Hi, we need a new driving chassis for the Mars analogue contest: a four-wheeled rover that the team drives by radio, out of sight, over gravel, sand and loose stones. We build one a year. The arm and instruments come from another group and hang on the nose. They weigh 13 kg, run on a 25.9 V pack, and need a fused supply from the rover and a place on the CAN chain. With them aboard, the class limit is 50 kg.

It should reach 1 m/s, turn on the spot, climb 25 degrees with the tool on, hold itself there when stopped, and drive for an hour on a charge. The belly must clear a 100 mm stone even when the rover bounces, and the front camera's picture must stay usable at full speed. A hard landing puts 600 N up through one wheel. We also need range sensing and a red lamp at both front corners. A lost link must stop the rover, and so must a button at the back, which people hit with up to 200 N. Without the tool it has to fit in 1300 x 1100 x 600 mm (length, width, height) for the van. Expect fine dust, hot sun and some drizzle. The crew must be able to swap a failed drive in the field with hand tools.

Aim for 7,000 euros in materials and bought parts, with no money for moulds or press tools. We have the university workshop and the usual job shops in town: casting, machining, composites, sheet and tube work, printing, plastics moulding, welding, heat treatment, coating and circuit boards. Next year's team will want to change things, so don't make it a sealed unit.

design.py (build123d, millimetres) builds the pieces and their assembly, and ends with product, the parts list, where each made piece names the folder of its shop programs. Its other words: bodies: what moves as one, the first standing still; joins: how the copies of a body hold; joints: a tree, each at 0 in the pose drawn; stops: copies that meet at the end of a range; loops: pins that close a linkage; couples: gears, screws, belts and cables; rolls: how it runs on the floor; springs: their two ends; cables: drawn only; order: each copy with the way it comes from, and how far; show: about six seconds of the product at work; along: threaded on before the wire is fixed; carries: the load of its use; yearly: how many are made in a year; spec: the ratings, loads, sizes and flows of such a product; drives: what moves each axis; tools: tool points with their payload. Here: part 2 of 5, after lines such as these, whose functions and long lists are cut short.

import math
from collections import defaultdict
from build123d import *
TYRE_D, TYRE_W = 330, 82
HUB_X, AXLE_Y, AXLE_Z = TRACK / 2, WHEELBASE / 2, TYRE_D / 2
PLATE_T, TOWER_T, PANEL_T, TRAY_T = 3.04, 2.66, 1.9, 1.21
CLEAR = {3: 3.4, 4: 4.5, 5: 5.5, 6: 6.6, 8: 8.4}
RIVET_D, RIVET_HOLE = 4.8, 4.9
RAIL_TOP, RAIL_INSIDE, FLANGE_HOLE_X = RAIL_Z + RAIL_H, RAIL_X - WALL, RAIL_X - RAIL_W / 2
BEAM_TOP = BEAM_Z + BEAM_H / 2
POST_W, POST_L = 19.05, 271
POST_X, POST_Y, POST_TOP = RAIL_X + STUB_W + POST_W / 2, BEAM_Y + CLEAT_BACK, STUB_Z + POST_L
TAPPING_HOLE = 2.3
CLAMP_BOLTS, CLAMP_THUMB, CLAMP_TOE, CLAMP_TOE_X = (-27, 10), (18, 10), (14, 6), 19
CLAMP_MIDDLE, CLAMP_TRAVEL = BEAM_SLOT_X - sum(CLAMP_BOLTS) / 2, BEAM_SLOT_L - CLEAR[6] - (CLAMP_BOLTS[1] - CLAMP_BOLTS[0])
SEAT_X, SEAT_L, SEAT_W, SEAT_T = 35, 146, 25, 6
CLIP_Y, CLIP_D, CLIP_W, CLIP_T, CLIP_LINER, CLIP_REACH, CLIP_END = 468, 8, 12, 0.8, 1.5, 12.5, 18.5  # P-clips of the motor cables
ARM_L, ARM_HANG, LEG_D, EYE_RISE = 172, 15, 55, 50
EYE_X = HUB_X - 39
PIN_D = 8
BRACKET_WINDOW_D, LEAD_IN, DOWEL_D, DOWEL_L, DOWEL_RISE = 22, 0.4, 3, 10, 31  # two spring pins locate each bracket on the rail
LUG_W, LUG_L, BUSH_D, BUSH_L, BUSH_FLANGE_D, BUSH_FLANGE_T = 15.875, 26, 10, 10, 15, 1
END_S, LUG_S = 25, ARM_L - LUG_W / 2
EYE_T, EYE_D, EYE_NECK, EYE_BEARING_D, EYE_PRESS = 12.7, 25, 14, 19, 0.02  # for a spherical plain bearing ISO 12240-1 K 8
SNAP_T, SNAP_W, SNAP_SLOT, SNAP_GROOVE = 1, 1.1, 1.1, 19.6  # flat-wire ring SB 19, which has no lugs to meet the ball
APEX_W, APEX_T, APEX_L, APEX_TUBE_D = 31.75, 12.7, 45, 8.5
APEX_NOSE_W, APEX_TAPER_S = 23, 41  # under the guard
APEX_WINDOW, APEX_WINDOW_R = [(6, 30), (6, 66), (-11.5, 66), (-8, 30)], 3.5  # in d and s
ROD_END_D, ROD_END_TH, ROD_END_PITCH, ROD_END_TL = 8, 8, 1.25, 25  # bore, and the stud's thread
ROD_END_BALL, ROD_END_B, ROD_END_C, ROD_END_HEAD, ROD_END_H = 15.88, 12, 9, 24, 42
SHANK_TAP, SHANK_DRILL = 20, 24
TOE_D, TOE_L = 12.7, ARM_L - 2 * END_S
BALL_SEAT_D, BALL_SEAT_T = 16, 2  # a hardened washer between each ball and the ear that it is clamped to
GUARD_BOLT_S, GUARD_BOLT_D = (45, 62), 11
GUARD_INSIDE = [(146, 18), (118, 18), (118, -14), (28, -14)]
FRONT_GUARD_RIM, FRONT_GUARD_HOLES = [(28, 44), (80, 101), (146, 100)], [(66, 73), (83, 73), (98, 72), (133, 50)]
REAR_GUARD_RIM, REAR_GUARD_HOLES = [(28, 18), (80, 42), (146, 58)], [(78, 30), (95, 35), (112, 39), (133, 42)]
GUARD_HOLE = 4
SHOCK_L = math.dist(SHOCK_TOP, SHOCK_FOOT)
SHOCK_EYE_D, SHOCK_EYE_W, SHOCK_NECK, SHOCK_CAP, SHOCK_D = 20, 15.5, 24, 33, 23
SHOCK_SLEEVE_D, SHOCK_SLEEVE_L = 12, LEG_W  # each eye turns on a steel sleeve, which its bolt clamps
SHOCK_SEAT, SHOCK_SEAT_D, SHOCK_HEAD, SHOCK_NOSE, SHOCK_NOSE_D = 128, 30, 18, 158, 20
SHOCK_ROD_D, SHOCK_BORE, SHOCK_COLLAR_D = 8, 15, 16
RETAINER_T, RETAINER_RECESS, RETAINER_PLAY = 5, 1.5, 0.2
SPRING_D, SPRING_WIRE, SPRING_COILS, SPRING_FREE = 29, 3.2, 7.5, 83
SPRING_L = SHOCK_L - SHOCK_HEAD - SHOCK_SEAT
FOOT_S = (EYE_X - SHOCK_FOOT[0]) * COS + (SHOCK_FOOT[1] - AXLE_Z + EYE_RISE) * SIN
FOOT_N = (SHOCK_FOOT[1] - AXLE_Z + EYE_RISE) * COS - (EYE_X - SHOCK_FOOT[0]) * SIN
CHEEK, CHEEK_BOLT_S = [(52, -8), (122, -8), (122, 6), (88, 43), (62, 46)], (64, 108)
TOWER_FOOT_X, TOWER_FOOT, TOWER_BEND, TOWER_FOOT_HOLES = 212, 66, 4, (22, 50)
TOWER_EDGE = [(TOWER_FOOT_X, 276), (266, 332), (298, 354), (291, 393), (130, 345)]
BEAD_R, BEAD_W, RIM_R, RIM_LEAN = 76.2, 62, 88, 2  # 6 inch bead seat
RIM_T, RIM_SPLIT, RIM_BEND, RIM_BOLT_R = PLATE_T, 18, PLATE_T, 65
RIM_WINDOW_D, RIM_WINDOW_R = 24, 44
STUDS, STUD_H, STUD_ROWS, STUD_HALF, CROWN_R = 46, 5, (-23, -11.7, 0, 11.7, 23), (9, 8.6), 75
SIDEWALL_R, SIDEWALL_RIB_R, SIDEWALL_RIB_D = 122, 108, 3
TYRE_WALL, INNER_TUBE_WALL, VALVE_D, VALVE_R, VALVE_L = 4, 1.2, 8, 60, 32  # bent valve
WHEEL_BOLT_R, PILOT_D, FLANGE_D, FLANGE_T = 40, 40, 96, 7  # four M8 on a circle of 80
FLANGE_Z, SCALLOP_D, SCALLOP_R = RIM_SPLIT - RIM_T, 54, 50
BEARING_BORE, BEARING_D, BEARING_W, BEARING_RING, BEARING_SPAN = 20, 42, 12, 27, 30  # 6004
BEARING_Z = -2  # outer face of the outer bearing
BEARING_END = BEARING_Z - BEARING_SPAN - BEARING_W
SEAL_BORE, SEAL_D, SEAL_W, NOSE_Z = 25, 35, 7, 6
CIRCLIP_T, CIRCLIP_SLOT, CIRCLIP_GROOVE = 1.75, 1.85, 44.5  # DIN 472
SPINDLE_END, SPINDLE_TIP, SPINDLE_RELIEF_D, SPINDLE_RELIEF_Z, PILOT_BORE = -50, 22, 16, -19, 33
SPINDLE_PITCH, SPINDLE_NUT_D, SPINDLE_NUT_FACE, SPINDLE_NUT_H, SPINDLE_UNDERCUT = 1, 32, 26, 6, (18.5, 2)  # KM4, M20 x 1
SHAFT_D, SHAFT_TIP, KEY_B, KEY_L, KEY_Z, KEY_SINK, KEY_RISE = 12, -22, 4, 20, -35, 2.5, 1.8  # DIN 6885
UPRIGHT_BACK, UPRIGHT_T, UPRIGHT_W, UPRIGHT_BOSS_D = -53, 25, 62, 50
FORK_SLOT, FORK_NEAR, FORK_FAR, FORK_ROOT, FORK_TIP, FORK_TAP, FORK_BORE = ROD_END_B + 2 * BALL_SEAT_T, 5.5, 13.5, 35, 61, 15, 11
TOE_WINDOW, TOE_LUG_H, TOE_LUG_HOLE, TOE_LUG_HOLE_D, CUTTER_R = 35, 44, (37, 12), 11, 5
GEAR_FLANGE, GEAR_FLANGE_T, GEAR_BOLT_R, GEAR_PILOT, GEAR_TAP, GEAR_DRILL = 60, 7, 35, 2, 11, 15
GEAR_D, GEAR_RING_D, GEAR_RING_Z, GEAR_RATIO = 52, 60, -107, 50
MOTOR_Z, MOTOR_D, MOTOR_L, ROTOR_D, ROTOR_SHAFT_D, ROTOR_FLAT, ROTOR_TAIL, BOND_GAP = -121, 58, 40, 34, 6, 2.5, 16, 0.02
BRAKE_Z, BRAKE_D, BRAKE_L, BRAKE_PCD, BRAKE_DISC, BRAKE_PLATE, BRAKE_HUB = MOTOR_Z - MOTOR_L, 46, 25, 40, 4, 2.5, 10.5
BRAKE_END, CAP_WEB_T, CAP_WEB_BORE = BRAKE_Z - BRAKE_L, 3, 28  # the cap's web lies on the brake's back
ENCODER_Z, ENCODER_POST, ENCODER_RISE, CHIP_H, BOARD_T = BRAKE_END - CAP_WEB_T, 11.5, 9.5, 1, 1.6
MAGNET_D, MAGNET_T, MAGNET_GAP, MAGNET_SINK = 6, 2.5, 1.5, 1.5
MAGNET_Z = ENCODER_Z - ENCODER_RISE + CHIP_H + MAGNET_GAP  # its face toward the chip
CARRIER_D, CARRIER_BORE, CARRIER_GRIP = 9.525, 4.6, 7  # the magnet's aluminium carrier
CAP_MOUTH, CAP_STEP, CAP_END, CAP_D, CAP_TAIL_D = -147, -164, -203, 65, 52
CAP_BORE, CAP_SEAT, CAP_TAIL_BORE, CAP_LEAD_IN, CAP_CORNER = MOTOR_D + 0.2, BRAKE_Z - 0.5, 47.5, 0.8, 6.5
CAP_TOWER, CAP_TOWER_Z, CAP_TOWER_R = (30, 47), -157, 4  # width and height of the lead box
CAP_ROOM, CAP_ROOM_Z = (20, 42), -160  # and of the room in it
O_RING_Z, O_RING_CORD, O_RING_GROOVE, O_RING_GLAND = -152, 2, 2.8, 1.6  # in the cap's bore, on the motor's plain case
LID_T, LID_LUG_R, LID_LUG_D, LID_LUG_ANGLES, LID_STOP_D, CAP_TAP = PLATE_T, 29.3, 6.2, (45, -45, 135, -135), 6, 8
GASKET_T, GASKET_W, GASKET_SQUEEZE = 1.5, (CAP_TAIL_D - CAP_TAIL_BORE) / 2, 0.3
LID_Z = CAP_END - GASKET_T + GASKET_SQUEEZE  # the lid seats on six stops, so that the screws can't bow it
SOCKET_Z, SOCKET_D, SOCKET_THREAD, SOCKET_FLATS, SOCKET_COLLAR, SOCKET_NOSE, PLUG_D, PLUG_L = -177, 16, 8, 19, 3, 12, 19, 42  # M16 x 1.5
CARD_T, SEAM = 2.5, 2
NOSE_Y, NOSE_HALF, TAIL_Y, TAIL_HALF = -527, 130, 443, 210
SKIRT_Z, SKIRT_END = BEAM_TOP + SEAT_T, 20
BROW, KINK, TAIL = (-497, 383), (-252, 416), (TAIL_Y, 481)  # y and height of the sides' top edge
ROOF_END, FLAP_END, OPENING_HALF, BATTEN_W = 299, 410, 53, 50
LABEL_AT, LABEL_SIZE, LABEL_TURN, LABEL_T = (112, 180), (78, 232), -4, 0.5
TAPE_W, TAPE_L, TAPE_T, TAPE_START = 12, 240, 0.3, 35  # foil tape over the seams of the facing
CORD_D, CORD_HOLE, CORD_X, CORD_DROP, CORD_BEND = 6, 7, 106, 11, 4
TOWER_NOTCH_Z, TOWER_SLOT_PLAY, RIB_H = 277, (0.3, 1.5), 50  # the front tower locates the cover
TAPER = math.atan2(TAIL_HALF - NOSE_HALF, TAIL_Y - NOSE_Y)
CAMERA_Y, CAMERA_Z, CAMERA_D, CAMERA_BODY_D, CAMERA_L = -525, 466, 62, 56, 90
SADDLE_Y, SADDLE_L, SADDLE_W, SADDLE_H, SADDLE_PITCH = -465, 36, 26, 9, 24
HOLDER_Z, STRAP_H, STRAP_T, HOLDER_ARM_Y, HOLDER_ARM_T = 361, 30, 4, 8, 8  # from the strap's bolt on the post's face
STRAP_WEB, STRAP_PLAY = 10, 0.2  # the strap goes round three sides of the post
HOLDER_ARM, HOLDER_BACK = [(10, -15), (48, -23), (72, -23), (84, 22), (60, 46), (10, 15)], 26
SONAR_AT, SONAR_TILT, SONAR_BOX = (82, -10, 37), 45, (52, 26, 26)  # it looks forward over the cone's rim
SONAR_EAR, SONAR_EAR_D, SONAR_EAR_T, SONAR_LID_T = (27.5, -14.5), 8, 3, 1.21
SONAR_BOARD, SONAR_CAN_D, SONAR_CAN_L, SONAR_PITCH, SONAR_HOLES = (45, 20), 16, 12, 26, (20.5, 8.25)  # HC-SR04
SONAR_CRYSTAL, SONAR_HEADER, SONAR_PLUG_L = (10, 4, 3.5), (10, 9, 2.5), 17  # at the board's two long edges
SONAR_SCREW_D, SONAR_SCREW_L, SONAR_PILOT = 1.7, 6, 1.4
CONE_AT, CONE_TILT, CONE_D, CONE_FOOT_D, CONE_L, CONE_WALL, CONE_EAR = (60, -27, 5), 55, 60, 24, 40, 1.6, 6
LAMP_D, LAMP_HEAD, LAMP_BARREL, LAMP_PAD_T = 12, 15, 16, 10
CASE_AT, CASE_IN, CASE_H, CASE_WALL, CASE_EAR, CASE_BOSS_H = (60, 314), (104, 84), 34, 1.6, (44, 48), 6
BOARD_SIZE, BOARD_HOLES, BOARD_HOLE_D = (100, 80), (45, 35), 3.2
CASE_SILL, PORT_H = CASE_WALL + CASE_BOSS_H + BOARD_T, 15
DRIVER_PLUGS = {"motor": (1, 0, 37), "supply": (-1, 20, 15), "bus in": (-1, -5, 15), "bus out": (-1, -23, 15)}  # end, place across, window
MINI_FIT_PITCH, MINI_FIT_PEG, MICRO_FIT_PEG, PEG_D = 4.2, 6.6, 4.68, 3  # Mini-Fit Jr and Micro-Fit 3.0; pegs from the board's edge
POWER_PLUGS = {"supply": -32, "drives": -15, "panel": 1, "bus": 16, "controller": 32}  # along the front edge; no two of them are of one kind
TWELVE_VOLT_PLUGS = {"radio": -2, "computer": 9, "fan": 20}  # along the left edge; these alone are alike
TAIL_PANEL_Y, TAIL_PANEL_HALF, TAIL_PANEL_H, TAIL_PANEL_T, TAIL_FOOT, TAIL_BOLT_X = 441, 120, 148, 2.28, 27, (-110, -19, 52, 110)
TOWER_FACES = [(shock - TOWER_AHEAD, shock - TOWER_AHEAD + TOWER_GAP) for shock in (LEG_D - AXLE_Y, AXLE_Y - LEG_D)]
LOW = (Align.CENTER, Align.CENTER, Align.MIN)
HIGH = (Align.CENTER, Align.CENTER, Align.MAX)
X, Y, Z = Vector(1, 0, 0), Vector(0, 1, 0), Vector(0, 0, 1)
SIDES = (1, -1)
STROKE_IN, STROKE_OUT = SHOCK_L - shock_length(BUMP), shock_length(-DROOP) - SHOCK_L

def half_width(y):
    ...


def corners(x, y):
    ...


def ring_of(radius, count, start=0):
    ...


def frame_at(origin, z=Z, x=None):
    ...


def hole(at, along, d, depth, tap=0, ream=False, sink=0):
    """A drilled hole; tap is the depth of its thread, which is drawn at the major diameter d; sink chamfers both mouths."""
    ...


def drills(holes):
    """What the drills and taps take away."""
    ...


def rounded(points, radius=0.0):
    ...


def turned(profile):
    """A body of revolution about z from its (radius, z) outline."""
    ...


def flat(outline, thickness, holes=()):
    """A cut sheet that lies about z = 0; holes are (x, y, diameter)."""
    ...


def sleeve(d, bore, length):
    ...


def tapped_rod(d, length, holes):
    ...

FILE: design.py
def upper_apex_outline():
    """In d and s: it tapers from the tubes to its nose, which has a land for a fillet weld on each side of the eye."""
    w, nose, rear = APEX_W / 2, APEX_NOSE_W / 2, END_S + APEX_L
    return rounded([(nose, END_S), (w, APEX_TAPER_S), (w, rear), (-w, rear), (-nose, END_S)])


def make_upper_apex():
    with BuildPart() as apex:
        with BuildSketch(Plane.XZ):
            add(upper_apex_outline())
            add(rounded(APEX_WINDOW, APEX_WINDOW_R), mode=Mode.SUBTRACT)
        extrude(amount=APEX_T / 2, both=True)
        add(drills([hole((GUARD_BOLT_D, -APEX_T / 2, s), Y, 5, APEX_T, tap=APEX_T) for s in GUARD_BOLT_S]), mode=Mode.SUBTRACT)
    return apex.part


TOE_LINK_HOLES = [hole((0, 0, 0), Z, 8, SHANK_DRILL, tap=SHANK_TAP), hole((0, 0, TOE_L), -Z, 8, SHANK_DRILL, tap=SHANK_TAP)]


def make_toe_link():
    return tapped_rod(TOE_D, TOE_L, TOE_LINK_HOLES)


def guard(rim, holes):
    """The perforated plate that shields motor and cable from stones, in the upper arm's s and d."""
    with BuildSketch(mode=Mode.PRIVATE) as outline:
        with BuildLine():
            ThreePointArc(*rim)
            Polyline(rim[-1], *GUARD_INSIDE, rim[0])
        make_face()
        fillet(outline.vertices(), 5)
    return flat(outline.sketch, PANEL_T, [(*p, GUARD_HOLE) for p in holes] + [(s, GUARD_BOLT_D, CLEAR[5]) for s in GUARD_BOLT_S])


def make_front_guard():
    return guard(FRONT_GUARD_RIM, FRONT_GUARD_HOLES)


def make_rear_guard():
    return guard(REAR_GUARD_RIM, REAR_GUARD_HOLES)


def make_shock_cheek():
    return flat(rounded(CHEEK, 3), PLATE_T, [(FOOT_S, FOOT_N, CLEAR[8])] + [(s, 0, CLEAR[5]) for s in CHEEK_BOLT_S])


def make_spring_retainer():
    """Slips sideways over the damper's rod; the spring then holds it up on the rod's collar."""
    way = SHOCK_ROD_D + RETAINER_PLAY
    with BuildPart() as retainer:
        Cylinder(SHOCK_SEAT_D / 2, RETAINER_T, align=LOW)
        with Locations((0, 0, RETAINER_T)):
            Cylinder((SHOCK_COLLAR_D + RETAINER_PLAY) / 2, RETAINER_RECESS, align=HIGH, mode=Mode.SUBTRACT)
        with BuildSketch():
            SlotCenterPoint((SHOCK_SEAT_D / 2, 0), (0, 0), way)
        extrude(amount=RETAINER_T, mode=Mode.SUBTRACT)
    return retainer.part


def make_spring():
    with BuildPart() as coil:
        Cylinder(SPRING_D / 2, SPRING_L, align=LOW)
        Cylinder(SPRING_D / 2 - SPRING_WIRE, SPRING_L, align=LOW, mode=Mode.SUBTRACT)
    return coil.part


# ======== Hub

# Each pin clamps its ball on the far ear's hardened washer, through a spacer that slides in the near ear, so that no ear is bent.
# The pins are tightened to 18 N m: 11 kN, which the washer spreads to 105 MPa on the aluminium.
FORK_Z, FORK_SEAT = EYE_X - HUB_X, -ROD_END_B / 2 - BALL_SEAT_T
FORK_MIDDLE, FORK_FACE = FORK_SEAT + FORK_SLOT / 2, FORK_SEAT + FORK_SLOT + FORK_NEAR
TOE_FACE = LEG_D + FORK_FACE
GEAR_BOLTS = ring_of(GEAR_BOLT_R, 4, 45)
TOE_LUG_HOLES = [(TOE_LUG_HOLE[0], up * TOE_LUG_HOLE[1]) for up in SIDES]
UPRIGHT_FACE_HOLES = ([hole((*p, UPRIGHT_BACK), Z, 5, GEAR_DRILL, tap=GEAR_TAP) for p in GEAR_BOLTS]
                      + [hole((*p, UPRIGHT_BACK), Z, TOE_LUG_HOLE_D, UPRIGHT_T) for p in TOE_LUG_HOLES])
UPRIGHT_CROSS_HOLES = ([hole((x, y, FORK_Z), -X, FORK_BORE, FORK_NEAR, ream=True) for x, y in ((FORK_FACE, EYE_RISE), (FORK_FACE, -EYE_RISE), (TOE_FACE, 0))]
                       + [hole((FORK_SEAT, up * EYE_RISE, FORK_Z), -X, 8, FORK_FAR, tap=FORK_FAR) for up in SIDES]
                       + [hole((LEG_D + FORK_SEAT, 0, FORK_Z), -X, 8, FORK_TAP + 4, tap=FORK_TAP)])


def upright_blank():
    w, far = UPRIGHT_W / 2, FORK_SEAT - FORK_FAR
    half = [(TOE_FACE, TOE_LUG_H / 2), (w + 9, TOE_LUG_H / 2), (w, w), (FORK_FACE, w), (FORK_FACE, FORK_TIP), (far, FORK_TIP), (far, w + 11), (-w, w)]
    return rounded(half + [(x, -y) for x, y in half[::-1]])


def upright_outline():
    """Forks for the wishbones above and below, and a window for the toe link toward +x."""
    w = UPRIGHT_W / 2
    with BuildSketch(mode=Mode.PRIVATE) as outline:
        add(upright_blank())
        fillet(outline.vertices().filter_by(lambda v: abs(v.Y) < FORK_TIP - 1), CUTTER_R)
        with Locations((FORK_MIDDLE, FORK_ROOT + w), (FORK_MIDDLE, -FORK_ROOT - w)):
            RectangleRounded(FORK_SLOT, 2 * w, CUTTER_R, mode=Mode.SUBTRACT)
        with Locations((LEG_D + FORK_MIDDLE, 0)):
            RectangleRounded(FORK_SLOT, TOE_WINDOW, CUTTER_R, mode=Mode.SUBTRACT)
    return outline.sketch


def make_upright():
    bore, seal, groove = BEARING_D / 2, SEAL_D / 2, CIRCLIP_GROOVE / 2
    with BuildPart() as upright:
        with BuildSketch(Plane.XY.offset(UPRIGHT_BACK)):
            add(upright_outline())
        extrude(amount=UPRIGHT_T)
        with BuildSketch(Plane.XY.offset(UPRIGHT_BACK + UPRIGHT_T)):
            Circle(UPRIGHT_BOSS_D / 2)
        extrude(amount=NOSE_Z - UPRIGHT_BACK - UPRIGHT_T)
        add(turned([(0, UPRIGHT_BACK), (bore + 0.5, UPRIGHT_BACK), (bore, UPRIGHT_BACK + 0.5), (bore, BEARING_END - CIRCLIP_SLOT),
                    (groove, BEARING_END - CIRCLIP_SLOT), (groove, BEARING_END), (bore, BEARING_END), (bore, BEARING_Z),
                    (seal, BEARING_Z), (seal, NOSE_Z - 0.5), (seal + 0.5, NOSE_Z), (0, NOSE_Z)]), mode=Mode.SUBTRACT)
        add(drills(UPRIGHT_FACE_HOLES + UPRIGHT_CROSS_HOLES), mode=Mode.SUBTRACT)
    return upright.part


WHEEL_BOLTS, RIM_BOLTS = ring_of(WHEEL_BOLT_R, 4, 45), ring_of(RIM_BOLT_R, 8, 22.5)
SPINDLE_HOLES = [hole((*p, FLANGE_Z), -Z, 8, FLANGE_T, tap=FLANGE_T) for p in WHEEL_BOLTS]
THREAD_Z = BEARING_END - 0.5  # the undercut reaches under the inner bearing's edge


def make_spindle():
    seat, back, neck = BEARING_BORE / 2, FLANGE_Z - FLANGE_T, SPINDLE_UNDERCUT[0] / 2
    with BuildPart() as spindle:
        add(turned([(SHAFT_D / 2, SPINDLE_END), (seat - 0.7, SPINDLE_END), (seat, SPINDLE_END + 0.7), (seat, THREAD_Z), (neck, THREAD_Z),
                    (neck, THREAD_Z + SPINDLE_UNDERCUT[1]), (seat, THREAD_Z + SPINDLE_UNDERCUT[1]), (seat, BEARING_Z),
                    (SEAL_BORE / 2 - 0.5, BEARING_Z), (SEAL_BORE / 2, BEARING_Z + 0.9), (SEAL_BORE / 2, back),
                    (FLANGE_D / 2 - 0.5, back), (FLANGE_D / 2, back + 0.5), (FLANGE_D / 2, FLANGE_Z - 0.5), (FLANGE_D / 2 - 0.5, FLANGE_Z),
                    (PILOT_D / 2 - 0.1, FLANGE_Z), (PILOT_D / 2 - 0.1, SPINDLE_TIP - 0.8), (PILOT_D / 2 - 0.9, SPINDLE_TIP),
                    (PILOT_BORE / 2, SPINDLE_TIP), (PILOT_BORE / 2, FLANGE_Z), (SPINDLE_RELIEF_D / 2, FLANGE_Z),
                    (SPINDLE_RELIEF_D / 2, SPINDLE_RELIEF_Z), (SHAFT_D / 2, SPINDLE_RELIEF_Z)]))
        with Locations((0, 0, SPINDLE_END)):
            Box(SHAFT_D / 2 + KEY_RISE, KEY_B, SPINDLE_RELIEF_Z - SPINDLE_END, align=(Align.MIN, Align.CENTER, Align.MIN), mode=Mode.SUBTRACT)
        with Locations(*[(*p, back) for p in ring_of(SCALLOP_R, 4)]):
            Cylinder(SCALLOP_D / 2, FLANGE_T, align=LOW, mode=Mode.SUBTRACT)
        add(drills(SPINDLE_HOLES), mode=Mode.SUBTRACT)
    return spindle.part


INNER_RIM_DEPTH, OUTER_RIM_DEPTH = BEAD_W / 2 + RIM_SPLIT, BEAD_W / 2 - RIM_SPLIT
VALVE_WAY = Vector(1, 1, 0).normalized()
RIM_HOLES = ([hole((*p, -RIM_T), Z, CLEAR[8], RIM_T) for p in WHEEL_BOLTS] + [hole((*p, -RIM_T), Z, CLEAR[5], RIM_T) for p in RIM_BOLTS]
             + [hole((*p, -RIM_T), Z, RIM_WINDOW_D, RIM_T) for p in ring_of(RIM_WINDOW_R, 4)] + [hole(VALVE_WAY * VALVE_R - Z * RIM_T, Z, VALVE_D + 4, RIM_T)])
INNER_RIM_HOLES = RIM_HOLES + [hole(VALVE_WAY * BEAD_R + Z * (RIM_SPLIT - RIM_T), -VALVE_WAY, VALVE_D + 4, RIM_T + 1)]


def rim_face(depth, inside):
    """Corners of a rim half's inner or outer face, from the pilot to the lip; the disc's inner face is z = 0."""
    t = 0 if inside else RIM_T
    lean = math.atan2(RIM_LEAN, RIM_R - BEAD_R)
    root = (BEAD_R - RIM_T + t, depth - RIM_T + (RIM_T - t) * (1 - math.sin(lean)) / math.cos(lean))
    lip = (RIM_R - (RIM_T - t) * math.sin(lean), depth - RIM_T + RIM_LEAN + (RIM_T - t) * math.cos(lean))
    return [(PILOT_D / 2, -t), (root[0], -t), root, lip]


def rim_half(depth, holes):
    inner, outer = rim_face(depth, True), rim_face(depth, False)
    with BuildPart(mode=Mode.PRIVATE) as rim:
        with BuildSketch(Plane.XZ) as section:
            add(rounded(inner + outer[::-1]))
            for corner, radius in ((inner[1], RIM_BEND), (outer[1], RIM_BEND + RIM_T), (inner[2], RIM_BEND + RIM_T), (outer[2], RIM_BEND)):
                fillet(section.vertices().sort_by_distance(corner)[0], radius)
        revolve(axis=Axis.Z)
        add(drills(holes), mode=Mode.SUBTRACT)
    return rim.part


def make_inner_rim():
    return rim_half(INNER_RIM_DEPTH, INNER_RIM_HOLES)


def make_outer_rim():
    return rim_half(OUTER_RIM_DEPTH, RIM_HOLES)


BRAKE_SCREWS = ring_of(BRAKE_PCD / 2, 3, 30)
LID_LUGS = [p for angle in LID_LUG_ANGLES for p in ring_of(LID_LUG_R, 1, angle)]
LID_SCREWS = [(side * (CAP_TOWER[0] / 2 - CAP_TOWER_R), CAP_TOWER[1] - CAP_TOWER_R) for side in SIDES] + LID_LUGS
CAP_END_HOLES = ([hole((*p, LID_Z), Z, 3, CAP_TAP + 3, tap=CAP_TAP) for p in LID_SCREWS]
                 + [hole((*p, ENCODER_Z), Z, CLEAR[3], CAP_WEB_T) for p in BRAKE_SCREWS])
SOCKET_HOLE_L = CAP_TOWER[1] - CAP_ROOM[1] + CAP_CORNER
CAP_CROSS_HOLES = [hole((0, CAP_TOWER[1], SOCKET_Z), -Y, SOCKET_D, SOCKET_HOLE_L, tap=SOCKET_HOLE_L)]


def cap_outline(d, lugs=()):
    """A round of that diameter with the lead box on top and lugs for the lid's screws, blended to the cutter's radius."""
    with BuildSketch(mode=Mode.PRIVATE) as outline:
        Circle(d / 2)
        with Locations((0, CAP_TOWER[1] / 2)):
            RectangleRounded(*CAP_TOWER, CAP_TOWER_R)
        for at in lugs:
            SlotCenterPoint((at[0] / 2, at[1] / 2), at, LID_LUG_D)
        offset(amount=CAP_CORNER)
        offset(amount=-CAP_CORNER)
    return outline.sketch


def cap_room(grown=0):
    """Here the leads of motor, brake and encoder turn up into the socket."""
    with BuildSketch(mode=Mode.PRIVATE) as room:
        with Locations((0, CAP_ROOM[1] / 2)):
            SlotOverall(CAP_ROOM[1] + 2 * grown, CAP_ROOM[0] + 2 * grown, rotation=90)
    return room.sketch


def make_motor_cap():
    """Shuts in brake and encoder only. The motor's case centres it, and the three screws in the motor's end clamp its web on the brake."""
    wide, slim, groove, web = CAP_BORE / 2, CAP_TAIL_BORE / 2, MOTOR_D / 2 + O_RING_GLAND, CAP_WEB_BORE / 2
    low, high = O_RING_Z - O_RING_GROOVE / 2, O_RING_Z + O_RING_GROOVE / 2
    with BuildPart() as cap:
        with BuildSketch(Plane.XY.offset(CAP_END)):
            add(cap_outline(CAP_TAIL_D, LID_LUGS))
        extrude(amount=CAP_STEP - CAP_END)
        with BuildSketch(Plane.XY.offset(CAP_STEP)):
            add(cap_outline(CAP_D))
        extrude(amount=CAP_TOWER_Z - CAP_STEP)
        with Locations((0, 0, CAP_TOWER_Z)):
            Cylinder(CAP_D / 2, CAP_MOUTH - CAP_TOWER_Z, rotation=(0, 0, 90), align=LOW)
        with Locations(*[(*p, LID_Z) for p in LID_SCREWS]):
            Cylinder(LID_STOP_D / 2, CAP_END - LID_Z, align=LOW)
        add(turned([(0, CAP_END), (slim, CAP_END), (slim, ENCODER_Z), (web, ENCODER_Z), (web, BRAKE_END), (slim, BRAKE_END), (slim, CAP_SEAT), (wide, CAP_SEAT),
                    (wide, low), (groove, low), (groove, high), (wide, high), (wide, CAP_MOUTH - CAP_LEAD_IN), (wide + CAP_LEAD_IN, CAP_MOUTH),
                    (0, CAP_MOUTH)]), mode=Mode.SUBTRACT)
        with BuildSketch(Plane.XY.offset(CAP_END)):
            add(cap_room())
        extrude(amount=CAP_ROOM_Z - CAP_END, mode=Mode.SUBTRACT)
        add(drills(CAP_END_HOLES + CAP_CROSS_HOLES), mode=Mode.SUBTRACT)
    return cap.part


def make_cap_lid():  # comes off with the drive in place
    return flat(cap_outline(CAP_TAIL_D, LID_LUGS), LID_T, [(*p, CLEAR[3]) for p in LID_SCREWS])


def make_cap_gasket():
    """One even band round the opening; the six stops locate it."""
    with BuildSketch() as ring:
        Circle(CAP_TAIL_D / 2)
        add(cap_room(GASKET_W))
        fillet(ring.vertices().filter_by(lambda v: 0 < v.Y < CAP_TAIL_D / 2), GASKET_W)
        Circle(CAP_TAIL_BORE / 2, mode=Mode.SUBTRACT)
        add(cap_room(), mode=Mode.SUBTRACT)
    return flat(ring.sketch, GASKET_T)


CARRIER_ENDS = (MAGNET_Z + MAGNET_T - MAGNET_SINK, BRAKE_Z - ROTOR_TAIL + CARRIER_GRIP)
CARRIER_SEATS = ((MAGNET_D + 2 * BOND_GAP, MAGNET_SINK), (ROTOR_SHAFT_D + 2 * BOND_GAP, CARRIER_GRIP))  # bore and depth, at each end


def make_magnet_carrier():
    """Bonded on the rotor's tail inside the brake, it holds the magnet clear of all steel."""
    (low, high), (magnet, shaft) = CARRIER_ENDS, CARRIER_SEATS
    with BuildPart() as carrier:
        with Locations((0, 0, low)):
            add(sleeve(CARRIER_D, CARRIER_BORE, high - low))
            Cylinder(magnet[0] / 2, magnet[1], align=LOW, mode=Mode.SUBTRACT)
        with Locations((0, 0, high)):
            Cylinder(shaft[0] / 2, shaft[1], align=HIGH, mode=Mode.SUBTRACT)
    return carrier.part


# ======== Cases and boards

def case_outline():
    with BuildSketch(mode=Mode.PRIVATE) as outline:
        RectangleRounded(CASE_IN[0] + 2 * CASE_WALL, CASE_IN[1] + 2 * CASE_WALL, 3 + CASE_WALL)
        with Locations(*corners(CASE_EAR[0], CASE_EAR[1] - 3)):
            SlotOverall(16, 10, rotation=90)
    return outline.sketch

def make_driver_case():
    with BuildPart() as case:
        with BuildSketch():
            add(case_outline())
            with Locations(*corners(*CASE_EAR)):
                Circle(CLEAR[4] / 2, mode=Mode.SUBTRACT)
        extrude(amount=CASE_H)
        with BuildSketch(Plane.XY.offset(CASE_WALL)):
            RectangleRounded(*CASE_IN, 3)
        extrude(amount=CASE_H, mode=Mode.SUBTRACT)
        with Locations(*[(*p, CASE_WALL) for p in corners(*BOARD_HOLES)]):
            Cylinder(4.5, CASE_BOSS_H, align=LOW)
            Cylinder(2, CASE_BOSS_H, align=LOW, mode=Mode.SUBTRACT)  # for heat-set inserts M3
        for end, y, width in DRIVER_PLUGS.values():
            with Locations((end * CASE_IN[0] / 2, y, CASE_SILL - 0.5)):
                Box(3 * CASE_WALL, width, CASE_H, align=LOW, mode=Mode.SUBTRACT)
    return case.part


def make_driver_lid():
    with BuildPart() as lid:
        with BuildSketch():
            add(case_outline())
            with Locations(*corners(*CASE_EAR)):
                Circle(CLEAR[4] / 2, mode=Mode.SUBTRACT)
        extrude(amount=CASE_WALL)
        with BuildSketch():  # the lip that locates it
            RectangleRounded(CASE_IN[0] - 0.6, CASE_IN[1] - 0.6, 2.7)
            RectangleRounded(CASE_IN[0] - 3.8, CASE_IN[1] - 3.8, 1.1, mode=Mode.SUBTRACT)
        extrude(amount=-2)
        for end, y, width in DRIVER_PLUGS.values():  # tongues shut the case's notches down to the plugs
            with Locations((end * (CASE_IN[0] + CASE_WALL - 0.6) / 2, y, 0)):
                Box(CASE_WALL + 0.6, width - 0.6, CASE_H - CASE_SILL - PORT_H, align=HIGH)
    return lid.part


def bare_board(pegs=()):
    with BuildPart(mode=Mode.PRIVATE) as board:
        with BuildSketch():
            Rectangle(*BOARD_SIZE)
            with Locations(*corners(*BOARD_HOLES)):
                Circle(BOARD_HOLE_D / 2, mode=Mode.SUBTRACT)
            for at in pegs:
                with Locations(at):
                    Circle(PEG_D / 2, mode=Mode.SUBTRACT)
        extrude(amount=BOARD_T)
    return board.part


def make_driver_board():
    return bare_board([(BOARD_SIZE[0] / 2 - MINI_FIT_PEG, side * 3.5 * MINI_FIT_PITCH) for side in SIDES])


def make_power_board():
    front, left = -BOARD_SIZE[1] / 2, BOARD_SIZE[0] / 2
    return bare_board([(POWER_PLUGS["drives"] + side * MINI_FIT_PITCH, front + MINI_FIT_PEG) for side in SIDES]
                      + [(POWER_PLUGS["panel"], front + MICRO_FIT_PEG)] + [(left - MICRO_FIT_PEG, y) for y in TWELVE_VOLT_PLUGS.values()])


def make_controller_board():
    return bare_board()


# ======== Sensor holders

CONE_AXIS = Vector(0, -math.cos(math.radians(CONE_TILT)), math.sin(math.radians(CONE_TILT)))
CONE_FOOT = Vector(CONE_AT) - CONE_AXIS * CONE_L
SONAR_WAY = Vector(math.cos(math.radians(SONAR_TILT)), 0, -math.sin(math.radians(SONAR_TILT)))
SONAR_FACE = Vector(SONAR_AT)
SONAR_SCREWS, SONAR_EARS = corners(*SONAR_HOLES), [(side * SONAR_EAR[0], SONAR_EAR[1]) for side in SIDES]


def sonar_back():
    """The box's outline, with an ear at each upper corner."""
    with BuildSketch(mode=Mode.PRIVATE) as back:
        RectangleRounded(*SONAR_BOX[:2], 3)
        for x, y in SONAR_EARS:
            SlotCenterPoint((x - math.copysign(SONAR_EAR_T, x), y + SONAR_EAR_T), (x, y), SONAR_EAR_D)
    return back.sketch


def make_sonar_lid():
    return flat(sonar_back(), SONAR_LID_T, [(*p, TAPPING_HOLE) for p in SONAR_EARS])


def make_left_sensor_holder():
    """Straps round the post; the origin is its bolt, on the post's front face."""
    w, back = POST_W / 2, POST_W + STRAP_PLAY
    with BuildPart() as holder:
        with BuildSketch():
            add(rounded([(-w, 0), (-w, -STRAP_T), (w + STRAP_WEB, -STRAP_T), (w + STRAP_WEB, HOLDER_BACK), (-w, HOLDER_BACK), (-w, back),
                         (w + STRAP_PLAY, back), (w + STRAP_PLAY, 0)]))
        extrude(amount=STRAP_H / 2, both=True)
        with BuildSketch(Plane.XZ.offset(-HOLDER_ARM_Y)):
            add(rounded(HOLDER_ARM))
        extrude(amount=-HOLDER_ARM_T, dir=-Y)
        with BuildSketch(Plane(SONAR_FACE, x_dir=SONAR_WAY, z_dir=Y)):
            RectangleRounded(*SONAR_BOX[:2], 3)
        extrude(amount=SONAR_BOX[2])
        with BuildSketch(Plane(SONAR_FACE + Y * SONAR_BOX[2], x_dir=SONAR_WAY, z_dir=Y)):
            add(sonar_back())
            with Locations(*SONAR_EARS):
                Circle(BOARD_HOLE_D / 2, mode=Mode.SUBTRACT)
        extrude(amount=-SONAR_EAR_T)
        with Locations(frame_at(SONAR_FACE, Y, SONAR_WAY)):
            with GridLocations(SONAR_PITCH, 0, 2, 1):
                Cylinder(SONAR_CAN_D / 2 + 0.2, SONAR_BOX[2], align=LOW, mode=Mode.SUBTRACT)
            with Locations((0, 0, SONAR_CAN_L)):
                Box(SONAR_BOARD[0] + 1, SONAR_BOARD[1] + 1, SONAR_BOX[2], align=LOW, mode=Mode.SUBTRACT)
                with Locations(*SONAR_SCREWS):
                    Cylinder(SONAR_PILOT / 2, SONAR_SCREW_L + 1, align=HIGH, mode=Mode.SUBTRACT)
                with Locations((0, -(SONAR_BOARD[1] + 1) / 2)):  # relief for the crystal
                    Box(*[size + 1.5 for size in SONAR_CRYSTAL], align=(Align.CENTER, Align.MIN, Align.MAX), mode=Mode.SUBTRACT)
                with Locations((0, SONAR_BOARD[1] / 2 - 3.5, -2)):  # the way for the header and its plug
                    Box(SONAR_HEADER[0] + 2, SONAR_PLUG_L + 4, SONAR_BOX[2], align=(Align.CENTER, Align.MIN, Align.MIN), mode=Mode.SUBTRACT)
        with BuildSketch(Plane(CONE_FOOT, x_dir=X, z_dir=CONE_AXIS)):  # the pad under the cone
            Circle(CONE_FOOT_D / 2)
            Rectangle(CONE_FOOT_D, 19, align=(Align.CENTER, Align.MIN))
            Circle(LAMP_D / 2 + 0.2, mode=Mode.SUBTRACT)
        extrude(amount=-LAMP_PAD_T)
        add(drills([hole((0, -STRAP_T, 0), Y, CLEAR[5], STRAP_T + HOLDER_BACK)]), mode=Mode.SUBTRACT)
    return holder.part


def make_right_sensor_holder():
    with BuildPart() as holder:
        add(mirror(make_left_sensor_holder(), about=Plane.YZ, mode=Mode.PRIVATE))
    return holder.part


def make_lamp_cone():
    foot, mouth, bore = CONE_FOOT_D / 2, CONE_D / 2, LAMP_D / 2 + 0.2
    slope = (mouth - foot) / CONE_L
    with BuildPart() as cone:
        add(turned([(bore, 0), (foot, 0), (mouth, CONE_L), (mouth - CONE_WALL, CONE_L), (foot - CONE_WALL + 2 * slope, 2), (bore, 2)]))
        for turn in (0, 90, 180):  # three ears on the lip, each on a rib that needs no support
            ear = Plane.XZ.rotated((0, 0, turn))
            with BuildSketch(ear):
                add(rounded([(mouth - 1, CONE_L), (mouth + CONE_EAR - 1, CONE_L), (mouth + CONE_EAR - 1, CONE_L - 1.6), (mouth - 16 * slope - 1, CONE_L - 16)]))
            extrude(amount=CONE_EAR / 2, both=True)
    return cone.part


def make_camera_saddle():
    with BuildPart() as saddle:
        Box(SADDLE_W, SADDLE_L, SADDLE_H, align=LOW)
        with Locations((0, 0, CAMERA_Z - POST_TOP)):
            Cylinder(CAMERA_BODY_D / 2, SADDLE_L, rotation=(90, 0, 0), mode=Mode.SUBTRACT)
        with GridLocations(0, SADDLE_PITCH, 1, 2):
            Cylinder(CLEAR[5] / 2, SADDLE_H, align=LOW, mode=Mode.SUBTRACT)
    return saddle.part



def slope_of(a, b):
    return math.atan2(b[1] - a[1], b[0] - a[0])


NOSE_SLOPE, LID_SLOPE, ROOF_SLOPE = slope_of((NOSE_Y, SKIRT_Z), BROW), slope_of(BROW, KINK), slope_of(KINK, TAIL)
NOSE_L = math.dist((NOSE_Y, SKIRT_Z), BROW)
TAIL_INSIDE = TAIL_Y - 2 * CARD_T


def sloped(y, z, slope):
    """A plane across the rover through (y, z), whose own y climbs rearward at that slope."""
    return frame_at((0, y, z), (0, -math.sin(slope), math.cos(slope)), X)


NOSE_PLACE = sloped(NOSE_Y, SKIRT_Z, NOSE_SLOPE) * Pos(0, CARD_T / math.tan(NOSE_SLOPE), -CARD_T / 2)


def make_cover_side():
    """Drawn along the wall from the nose, and in height; it drops over the tower plates."""
    def along(y):
        return (y - NOSE_Y) / math.cos(TAPER)

    def tower(front, rear, skirt, play):
        top = TOWER_EDGE[-1][1] + (half_width(rear) - TOWER_EDGE[-1][0]) * math.tan(slope_of(TOWER_EDGE[-1], TOWER_EDGE[-2])) + 1
        a, b = front - TOWER_T - play, rear + TOWER_T + play
        return [(a - TOWER_FOOT, skirt), (a - TOWER_FOOT, TOWER_NOTCH_Z), (a, TOWER_NOTCH_Z), (a, top), (front + play, top), (front + play, skirt),
                (rear - play, skirt), (rear - play, top), (b, top), (b, TOWER_NOTCH_Z), (b + TOWER_FOOT, TOWER_NOTCH_Z), (b + TOWER_FOOT, skirt)]

    edge = ([(NOSE_Y, SKIRT_Z)] + tower(*TOWER_FACES[0], SKIRT_Z, TOWER_SLOT_PLAY[0]) + [(SKIRT_END, SKIRT_Z), (SKIRT_END, RAIL_TOP)]
            + tower(*TOWER_FACES[1], RAIL_TOP, TOWER_SLOT_PLAY[1]) + [(TAIL_Y, RAIL_TOP), TAIL, KINK, BROW])
    return flat(rounded([(along(y), z) for y, z in edge]), CARD_T)


def trapezoid(front, rear, length, inner=None):
    return rounded([(-front if inner is None else inner, 0), (front, 0), (rear, length), (-rear if inner is None else inner, length)])


def inside_half(y):
    return half_width(y) - CARD_T / math.cos(TAPER)


def make_cover_nose():
    """Stands between the sides, on the seat strip."""
    with BuildSketch() as panel:
        add(trapezoid(inside_half(NOSE_Y), inside_half(BROW[0]), NOSE_L - 1))
        with Locations((CLAMP_MIDDLE, 0)):  # clears the clamp wherever it is set
            Rectangle(CLAMP_THUMB[0] + CLAMP_TRAVEL + 4, 2 * (CLAMP_THUMB[1] - SEAT_T + 2), mode=Mode.SUBTRACT)
    return flat(panel.sketch, CARD_T, [(side * CORD_X, NOSE_L - CORD_DROP, CORD_HOLE) for side in SIDES])


def make_cover_lid():
    return flat(trapezoid(half_width(BROW[0]), half_width(KINK[0]), math.dist(BROW, KINK) - SEAM / 2), CARD_T)


def make_roof_panel():
    return flat(trapezoid(half_width(KINK[0]), half_width(ROOF_END), (ROOF_END - KINK[0]) / math.cos(ROOF_SLOPE) - SEAM, SEAM), CARD_T)


def make_roof_flap():
    return flat(trapezoid(half_width(ROOF_END), half_width(FLAP_END), (FLAP_END - ROOF_END) / math.cos(ROOF_SLOPE), OPENING_HALF), CARD_T)


def make_roof_batten():  # backs the cross seam
    return flat(trapezoid(inside_half(ROOF_END - BATTEN_W / 2), inside_half(ROOF_END), BATTEN_W / 2).fuse(
        *[rounded([(side * OPENING_HALF, BATTEN_W / 2), (side * inside_half(ROOF_END), BATTEN_W / 2),
                   (side * inside_half(ROOF_END + BATTEN_W / 2), BATTEN_W), (side * OPENING_HALF, BATTEN_W)][::side]) for side in SIDES]), CARD_T)


def make_cover_rib():  # stands under the kink
    top = KINK[0] + SEAM / 2
    return flat(trapezoid(inside_half(top + RIB_H * math.sin(ROOF_SLOPE)), inside_half(top), RIB_H), CARD_T)


LINTEL_Z, TAIL_TOP = BEAM_TOP + TAIL_PANEL_H + 1, TAIL[1] + CARD_T


def make_cover_tail():
    """Spans the sides, round the metal tail panel."""
    w, gap = inside_half(TAIL_INSIDE + CARD_T), TAIL_PANEL_HALF + 1
    return flat(rounded([(-w, RAIL_TOP), (-gap, RAIL_TOP), (-gap, LINTEL_Z), (gap, LINTEL_Z), (gap, RAIL_TOP), (w, RAIL_TOP), (w, TAIL_TOP), (-w, TAIL_TOP)]), CARD_T)


def make_tail_liner():
    """Doubles the lintel."""
    w = inside_half(TAIL_INSIDE)
    return flat(rounded([(-w, LINTEL_Z), (w, LINTEL_Z), (w, TAIL_TOP), (-w, TAIL_TOP)]), CARD_T)


def make_label():
    return flat(Rectangle(*LABEL_SIZE), LABEL_T)


def make_seam_tape(length):
    return flat(Rectangle(TAPE_W, length), TAPE_T)


# ======== Bought: screws and nuts

CAP_HEAD = {3: (5.5, 2.5), 4: (7, 3), 5: (8.5, 4), 6: (10, 5), 8: (13, 6)}  # ISO 4762: head, key
BUTTON_HEAD = {3: (5.7, 1.65, 2), 4: (7.6, 2.2, 2.5), 5: (9.5, 2.75, 3), 6: (10.5, 3.3, 4), 8: (14, 4.4, 5)}  # ISO 7380: head, height, key
LOCK_NUT = {4: (7, 3.2, 5), 5: (8, 4.7, 6.2), 6: (10, 5.2, 7), 8: (13, 6.8, 9.2)}  # ISO 10511: flats, hexagon, height
TAPPING_HEAD = {1.7: (3.2, 1.4), 2.9: (5.5, 2.4)}  # head, height
SHOULDER_L, SHOULDER_THREAD, SHOULDER_NECK, SHOULDER_HEAD = 35, 11, 2.6, (13, 5.5)  # ISO 7379
THIN_NUT_H, WASHER_T, STANDOFF_FLATS, STANDOFF_TAP = 4, 1.6, 5.5, 5


def hexagon(flats, low, high):
    with BuildPart(mode=Mode.PRIVATE) as prism:
        with BuildSketch(Plane.XY.offset(low)):
            RegularPolygon(flats / 2, 6, major_radius=False)
        extrude(amount=high - low)
    return prism.part


def make_cap_screw(d, length):
    head, key = CAP_HEAD[d]
    with BuildPart() as screw:
        add(turned([(0, -length), (d / 2, -length), (d / 2, 0), (head / 2, 0), (head / 2, 0.9 * d), (0.45 * head, d), (0, d)]))
        add(hexagon(key, 0.45 * d, d), mode=Mode.SUBTRACT)
    return screw.part


def make_button_screw(d, length):
    head, height, key = BUTTON_HEAD[d]
    with BuildPart() as screw:
        add(turned([(0, -length), (d / 2, -length), (d / 2, 0), (head / 2, 0), (head / 2, 0.15 * height), (0.42 * head, 0.55 * height), (0.62 * key, height), (0, height)]))
        add(hexagon(key, 0.4 * height, height), mode=Mode.SUBTRACT)
    return screw.part


def make_tapping_screw(d, length):
    head, height = TAPPING_HEAD[d]
    with BuildPart() as screw:
        add(turned([(0, -length), (d / 2, 0.8 * d - length), (d / 2, 0), (head / 2, 0), (head / 2, 0.58 * height), (head / 3, height), (0, height)]))
    return screw.part


def make_spring_pin():
    with BuildPart() as pin:
        Cylinder(DOWEL_D / 2, DOWEL_L, align=HIGH)
        chamfer(pin.edges().filter_by(GeomType.CIRCLE), 0.3)
        Cylinder(0.3 * DOWEL_D, DOWEL_L, align=HIGH, mode=Mode.SUBTRACT)
        Box(0.4, DOWEL_D, DOWEL_L, align=(Align.CENTER, Align.MAX, Align.MAX), mode=Mode.SUBTRACT)
    return pin.part


CLIP_AXIS = CLIP_D / 2 + CLIP_LINER + CLIP_T  # the cable runs along y at this height


def make_clip_band():  # drawn shut
    with BuildPart() as band:
        with BuildSketch(Plane.XZ):
            Rectangle(CLIP_END, 2 * CLIP_T, align=Align.MIN)
            with Locations((0, CLIP_AXIS)):
                Circle(CLIP_AXIS)
                Circle(CLIP_AXIS - CLIP_T, mode=Mode.SUBTRACT)
        extrude(amount=CLIP_W / 2, both=True)
        with Locations((CLIP_REACH, 0)):
            Cylinder(CLEAR[5] / 2, 2 * CLIP_T, align=LOW, mode=Mode.SUBTRACT)
    return band.part


def make_lock_nut(d):
    flats, low, height = LOCK_NUT[d]
    with BuildPart() as nut:
        add(hexagon(flats, 0, low))
        Cylinder(0.45 * flats, height, align=LOW)
        Cylinder(d / 2, height, align=LOW, mode=Mode.SUBTRACT)
    return nut.part


def make_thin_nut(d=8, flats=13, height=THIN_NUT_H):
    with BuildPart() as nut:
        add(hexagon(flats, 0, height))
        Cylinder(d / 2, height, align=LOW, mode=Mode.SUBTRACT)
    return nut.part


def make_ring(d, bore, height):
    return turned([(bore / 2, 0), (d / 2, 0), (d / 2, height), (bore / 2, height)])


def make_insert():
    return turned([(1.5, -5), (2, -5), (2, 0), (1.5, 0)])


def make_shoulder_screw():
    r, top, head = PIN_D / 2 - 0.02, SHOULDER_L + SHOULDER_HEAD[1], SHOULDER_HEAD[0] / 2
    with BuildPart() as screw:
        add(turned([(0, -SHOULDER_THREAD), (3, -SHOULDER_THREAD), (3, -SHOULDER_NECK), (2.3, -SHOULDER_NECK), (2.3, 0), (r - 0.3, 0), (r, 0.3),
                    (r, SHOULDER_L), (head, SHOULDER_L), (head, top - 0.5), (head - 0.5, top), (0, top)]))
        add(hexagon(4, top - 3.3, top), mode=Mode.SUBTRACT)
    return screw.part


def make_blind_rivet(grip):
    r = RIVET_D / 2
    return turned([(0, 1), (1.5, 1), (1.5, 2), (3.4, 1.6), (5, 0.7), (5, 0), (r, 0), (r, -grip), (3.5, -grip - 1.5), (2.6, -grip - RIVET_D), (0, -grip - RIVET_D)])


# ======== Bought: links and shocks

def make_bush():
    r, low = BUSH_D / 2, BUSH_FLANGE_T - BUSH_L
    return turned([(PIN_D / 2 + 0.02, low), (r - 0.45, low), (r, low + 0.8), (r, 0), (BUSH_FLANGE_D / 2, 0), (BUSH_FLANGE_D / 2, BUSH_FLANGE_T), (PIN_D / 2 + 0.02, BUSH_FLANGE_T)])


def make_rod_end_body():
    with BuildPart() as body:
        with Locations(Location((0, 0, 0), (90, 0, 0))):
            Cylinder(ROD_END_HEAD / 2, ROD_END_C)
        fillet(body.edges().filter_by(GeomType.CIRCLE), ROD_END_C * 0.15)
        with BuildSketch(Plane.XZ):  # half of the neck and stud, turned about z
            with BuildLine():
                Polyline((0, -ROD_END_BALL / 4 - ROD_END_HEAD / 4), (ROD_END_TH * 0.58, -ROD_END_BALL / 4 - ROD_END_HEAD / 4), (ROD_END_TH * 0.56, -ROD_END_HEAD / 2 - ROD_END_PITCH), (ROD_END_TH / 2, ROD_END_TL - ROD_END_H), (ROD_END_TH / 2, ROD_END_PITCH - ROD_END_H), (ROD_END_TH / 2 - ROD_END_PITCH * 0.7, -ROD_END_H), (0, -ROD_END_H), close=True)
            make_face()
        revolve(axis=Axis.Z)
        with Locations(Location((0, ROD_END_C / 2, 0), (90, 0, 0)), Location((0, -ROD_END_C / 2, 0), (90, 0, 0))):
            Cylinder(ROD_END_BALL * 0.35 + ROD_END_HEAD * 0.15, ROD_END_C * 0.1, mode=Mode.SUBTRACT)  # the race lies a little below the eye's faces
        Sphere(ROD_END_BALL / 2 + 0.03, mode=Mode.SUBTRACT)
    return body.part


def make_eye_bearing():
    with BuildPart() as ring:
        Cylinder(EYE_BEARING_D / 2, ROD_END_C, rotation=(90, 0, 0))
        chamfer(ring.edges().filter_by(GeomType.CIRCLE), 0.4)
        Sphere(ROD_END_BALL / 2 + 0.03, mode=Mode.SUBTRACT)
    return ring.part


def make_snap_ring():
    with BuildPart() as ring:
        add(make_ring(SNAP_GROOVE, SNAP_GROOVE - 2 * SNAP_W, SNAP_T))
        Box(SNAP_GROOVE, 3, SNAP_T, align=(Align.MIN, Align.CENTER, Align.MIN), mode=Mode.SUBTRACT)
    return ring.part


def make_rod_end_ball():
    with BuildPart() as ball:
        Sphere(ROD_END_BALL / 2)
        Box(ROD_END_BALL, ROD_END_B, ROD_END_BALL, mode=Mode.INTERSECT)
        with Locations(Location((0, 0, 0), (90, 0, 0))):
            Cylinder(ROD_END_D / 2, ROD_END_B, mode=Mode.SUBTRACT)
    return ball.part


# The damper stands along z on its lower eye.
DAMPER_GUIDE, PISTON_H = SHOCK_NOSE - 14, 8
PISTON_TOP = DAMPER_GUIDE - STROKE_OUT
BUFFER_H = SHOCK_L - SHOCK_HEAD - SHOCK_NOSE - STROKE_IN


def damper_eye(z, neck):
    with BuildPart(mode=Mode.PRIVATE) as eye:
        with Locations((0, 0, z)):
            Cylinder(SHOCK_EYE_D / 2, SHOCK_EYE_W, rotation=(90, 0, 0))
            Sphere(SHOCK_EYE_D / 2 + 1, rotation=(90, 0, 0), mode=Mode.INTERSECT)
            Cylinder(7, abs(neck), align=LOW if neck > 0 else HIGH)
            Cylinder(SHOCK_SLEEVE_D / 2 + 0.03, SHOCK_EYE_W, rotation=(90, 0, 0), mode=Mode.SUBTRACT)
    return eye.part


def make_damper_foot():
    with BuildPart() as foot:
        add(damper_eye(0, SHOCK_NECK))
        add(turned([(0, SHOCK_NECK), (SHOCK_D / 2 - 1, SHOCK_NECK), (SHOCK_D / 2 + 1, SHOCK_NECK + 2), (SHOCK_D / 2 + 1, SHOCK_CAP), (0, SHOCK_CAP)]))
    return foot.part


def make_damper_body():
    r, nose, rod, bore = SHOCK_D / 2, SHOCK_NOSE_D / 2, SHOCK_ROD_D / 2 + 0.03, SHOCK_BORE / 2
    return turned([(0, SHOCK_CAP), (r, SHOCK_CAP), (r, SHOCK_SEAT - 4), (SHOCK_SEAT_D / 2, SHOCK_SEAT - 3), (SHOCK_SEAT_D / 2, SHOCK_SEAT), (nose, SHOCK_SEAT),
                   (nose, SHOCK_NOSE), (rod, SHOCK_NOSE), (rod, DAMPER_GUIDE), (bore, DAMPER_GUIDE), (bore, SHOCK_CAP + 4), (0, SHOCK_CAP + 4)])


def make_damper_rod():
    collar, rod, piston = SHOCK_L - SHOCK_HEAD + RETAINER_T - RETAINER_RECESS, SHOCK_ROD_D / 2, SHOCK_BORE / 2 - 0.04
    with BuildPart() as plunger:
        add(turned([(0, PISTON_TOP - PISTON_H), (piston, PISTON_TOP - PISTON_H), (piston, PISTON_TOP), (rod, PISTON_TOP), (rod, collar),
                    (SHOCK_COLLAR_D / 2, collar), (SHOCK_COLLAR_D / 2, collar + 3), (0, collar + 3)]))
        add(damper_eye(SHOCK_L, RETAINER_T - SHOCK_HEAD))
    return plunger.part


def make_damper_buffer():
    seat = SHOCK_L - SHOCK_HEAD
    return turned([(SHOCK_ROD_D / 2, seat - BUFFER_H), (8, seat - BUFFER_H), (SHOCK_NOSE_D / 2, seat), (SHOCK_ROD_D / 2, seat)])


# ======== Bought: wheel and drive

def tyre_section(inset):
    """The carcass in radius and z, drawn in by inset."""
    crown, wide, bead = TYRE_D / 2 - STUD_H - inset, TYRE_W / 2 - inset, BEAD_W / 2 - inset
    a = math.radians(28)
    shoulder = (crown - (CROWN_R - inset) * (1 - math.cos(a)), (CROWN_R - inset) * math.sin(a))
    seat = BEAD_R + (0.1 if inset else 0)
    with BuildSketch(mode=Mode.PRIVATE) as section:
        with BuildLine():
            ThreePointArc((shoulder[0], -shoulder[1]), (crown, 0), shoulder)
            for side in SIDES:
                ThreePointArc((shoulder[0], side * shoulder[1]), (SIDEWALL_R, side * wide), (RIM_R, side * (bead + RIM_LEAN)))
                Polyline((RIM_R, side * (bead + RIM_LEAN)), (seat + 2, side * (bead + 0.3)), (seat, side * (bead - 1.8)), (seat, 0))
        make_face()
    return section.sketch


def make_tyre():
    a, b = STUD_HALF

    def stud(lean):
        """Six-sided; those of the outer rows end square at the shoulder."""
        way = -1 if lean > 0 else 1
        outer = [(0.85 * b, -a), (0.85 * b, a)] if abs(lean) == max(STUD_ROWS) else [(b / 2, -a), (b, 0), (b / 2, a)]
        with BuildPart(mode=Mode.PRIVATE) as block:
            with BuildSketch(Plane.XY.offset(-STUD_H - 1.5)):
                add(rounded([(way * x, way * y) for x, y in outer + [(-b / 2, a), (-b, 0), (-b / 2, -a)]]))
            extrude(amount=STUD_H + 1.3)
        return block.part

    with BuildPart() as tyre:
        with BuildSketch(Plane.XZ):
            carcass = tyre_section(0)
            add(carcass)
            with Locations(*carcass.wire().intersect(Axis((SIDEWALL_RIB_R, 0, 0), Y))):  # a rib on each sidewall
                Circle(SIDEWALL_RIB_D / 2)
            add(tyre_section(TYRE_WALL), mode=Mode.SUBTRACT)
            with Locations((BEAD_R, 0)):
                Rectangle(2, BEAD_W - 2 * TYRE_WALL - 4, mode=Mode.SUBTRACT)  # open between the beads
        revolve(axis=Axis.Z)
        crown = Pos(TYRE_D / 2 - STUD_H - CROWN_R, 0, 0)
        add([Rot(Z=360 / STUDS * (k + row % 2 / 2)) * crown * Rot(Y=90 - lean) * Pos(0, 0, CROWN_R + STUD_H) * block
             for row, lean in enumerate(STUD_ROWS) for block in [stud(lean)] for k in range(STUDS)])
    return tyre.part


def make_inner_tube():
    with BuildPart() as tube:
        with BuildSketch(Plane.XZ) as section:
            add(tyre_section(TYRE_WALL + 0.2))
            offset(amount=-INNER_TUBE_WALL, mode=Mode.SUBTRACT)
        revolve(axis=Axis.Z)
        with BuildLine() as stem:  # the valve turns outward through both discs, where a pump reaches it
            FilletPolyline(VALVE_WAY * (BEAD_R + 0.7), VALVE_WAY * VALVE_R, VALVE_WAY * VALVE_R + Z * VALVE_L, radius=VALVE_D)
        with BuildSketch(Plane(stem.line @ 0, z_dir=stem.line % 0)):
            Circle(VALVE_D / 2)
        sweep()
    return tube.part


def make_oil_seal():
    r, h, w = SEAL_BORE / 2, (SEAL_D + 0.3 - SEAL_BORE) / 2, SEAL_W  # the rubber case is sold oversize
    case = [(0.93, 0), (1, 0.1), (1, 0.9), (0.93, 1), (0.76, 1), (0.72, 0.28)]
    lip = [(0.3, 0.28), (0.25, 0.42), (0.38, 0.66), (0.3, 0.95), (0.23, 0.95), (0, 0.72), (0.205, 0.28), (0.22, 0)]
    return turned([(r + a * h, b * w) for a, b in case] + [(r + a * w, b * w) for a, b in lip])


def make_circlip():
    r = CIRCLIP_GROOVE / 2
    with BuildPart() as ring:
        with BuildSketch():
            Circle(r)
            with Locations((0, -0.8)):
                Circle(r - 3.3, mode=Mode.SUBTRACT)
            with Locations((0, -r + 3)):
                Rectangle(17, 6)
            Circle(r, mode=Mode.INTERSECT)
            Rectangle(7.1, 2 * r, align=(Align.CENTER, Align.MAX), mode=Mode.SUBTRACT)
            with Locations((6, 4.2 - r), (-6, 4.2 - r)):
                Circle(1.25, mode=Mode.SUBTRACT)
        extrude(amount=CIRCLIP_T)
    return ring.part


def make_spindle_nut():
    with BuildPart() as nut:
        add(turned([(BEARING_BORE / 2, 0), (SPINDLE_NUT_D / 2, 0), (SPINDLE_NUT_D / 2, SPINDLE_NUT_H - 1.8), (SPINDLE_NUT_FACE / 2, SPINDLE_NUT_H),
                    (BEARING_BORE / 2, SPINDLE_NUT_H)]))
        with PolarLocations(SPINDLE_NUT_D / 2, 4):
            Box(4, 4, SPINDLE_NUT_H, align=LOW, mode=Mode.SUBTRACT)
    return nut.part


def make_hub_plug():
    r = SPINDLE_RELIEF_D / 2
    return turned([(0, 1.5), (9, 1.5), (10, 0), (r + 0.5, 0), (r + 0.5, -7), (r - 0.6, -9), (r - 3, -9), (r - 3, 0), (0, 0)])


def make_key():
    with BuildPart() as key:
        with BuildSketch():
            SlotOverall(KEY_L, KEY_B)
        extrude(amount=KEY_B)
    return key.part


GEAR_FACE, GEAR_ROOM, CARRIER_Z = UPRIGHT_BACK - GEAR_FLANGE_T, 21.5, MOTOR_Z + 15


def make_gearbox_case():
    r, ring, pilot = GEAR_D / 2, GEAR_RING_D / 2, BEARING_D / 2 - 0.02
    with BuildPart() as case:
        with BuildSketch(Plane.XY.offset(GEAR_FACE)):
            RectangleRounded(GEAR_FLANGE, GEAR_FLANGE, 5)
            with Locations(*GEAR_BOLTS):
                Circle(CLEAR[5] / 2, mode=Mode.SUBTRACT)
        extrude(amount=GEAR_FLANGE_T)
        add(turned([(0, MOTOR_Z), (ring, MOTOR_Z), (ring, GEAR_RING_Z), (r, GEAR_RING_Z), (r, GEAR_FACE), (pilot, GEAR_FACE),
                    (pilot, UPRIGHT_BACK + GEAR_PILOT - 0.5), (pilot - 0.5, UPRIGHT_BACK + GEAR_PILOT), (0, UPRIGHT_BACK + GEAR_PILOT)]))
        add(turned([(0, MOTOR_Z), (GEAR_ROOM, MOTOR_Z), (GEAR_ROOM, GEAR_FACE - 6), (SHAFT_D / 2 + 0.03, GEAR_FACE - 6), (SHAFT_D / 2 + 0.03, 0), (0, 0)]), mode=Mode.SUBTRACT)
    return case.part


def make_gearbox_output():
    """Shaft and carriers, with three stages of three planets"""
    top, stage = GEAR_FACE - 6.1, (GEAR_FACE - 6.1 - MOTOR_Z - 1) / 3
    with BuildPart() as output:
        with Locations((0, 0, CARRIER_Z)):
            Cylinder(SHAFT_D / 2 - 0.01, SHAFT_TIP - CARRIER_Z, align=LOW)
        for k in range(3):
            with Locations((0, 0, top - k * stage)):
                Cylinder(GEAR_ROOM - 2, 5, align=HIGH)
                with PolarLocations(13, 3, start_angle=60 * k):
                    Cylinder(GEAR_ROOM - 13.3, stage - 1, align=HIGH)
        with BuildSketch(Plane.YZ.offset(SHAFT_D / 2 - KEY_SINK)):
            with Locations((0, KEY_Z)):
                SlotOverall(KEY_L, KEY_B, rotation=90)
        extrude(amount=KEY_B, mode=Mode.SUBTRACT)
    return output.part


def make_motor_stator():
    r, shaft, room = MOTOR_D / 2, ROTOR_SHAFT_D / 2 + 0.03, ROTOR_D / 2 + 0.5
    with BuildPart() as stator:
        add(turned([(shaft, BRAKE_Z), (r - 1, BRAKE_Z), (r, BRAKE_Z + 1), (r, MOTOR_Z),
                    (shaft, MOTOR_Z), (shaft, MOTOR_Z - 6), (room, MOTOR_Z - 6), (room, BRAKE_Z + 8), (shaft, BRAKE_Z + 8)]))
        add(drills([hole((*p, BRAKE_Z), Z, 3, 7, tap=7) for p in BRAKE_SCREWS]), mode=Mode.SUBTRACT)
    return stator.part
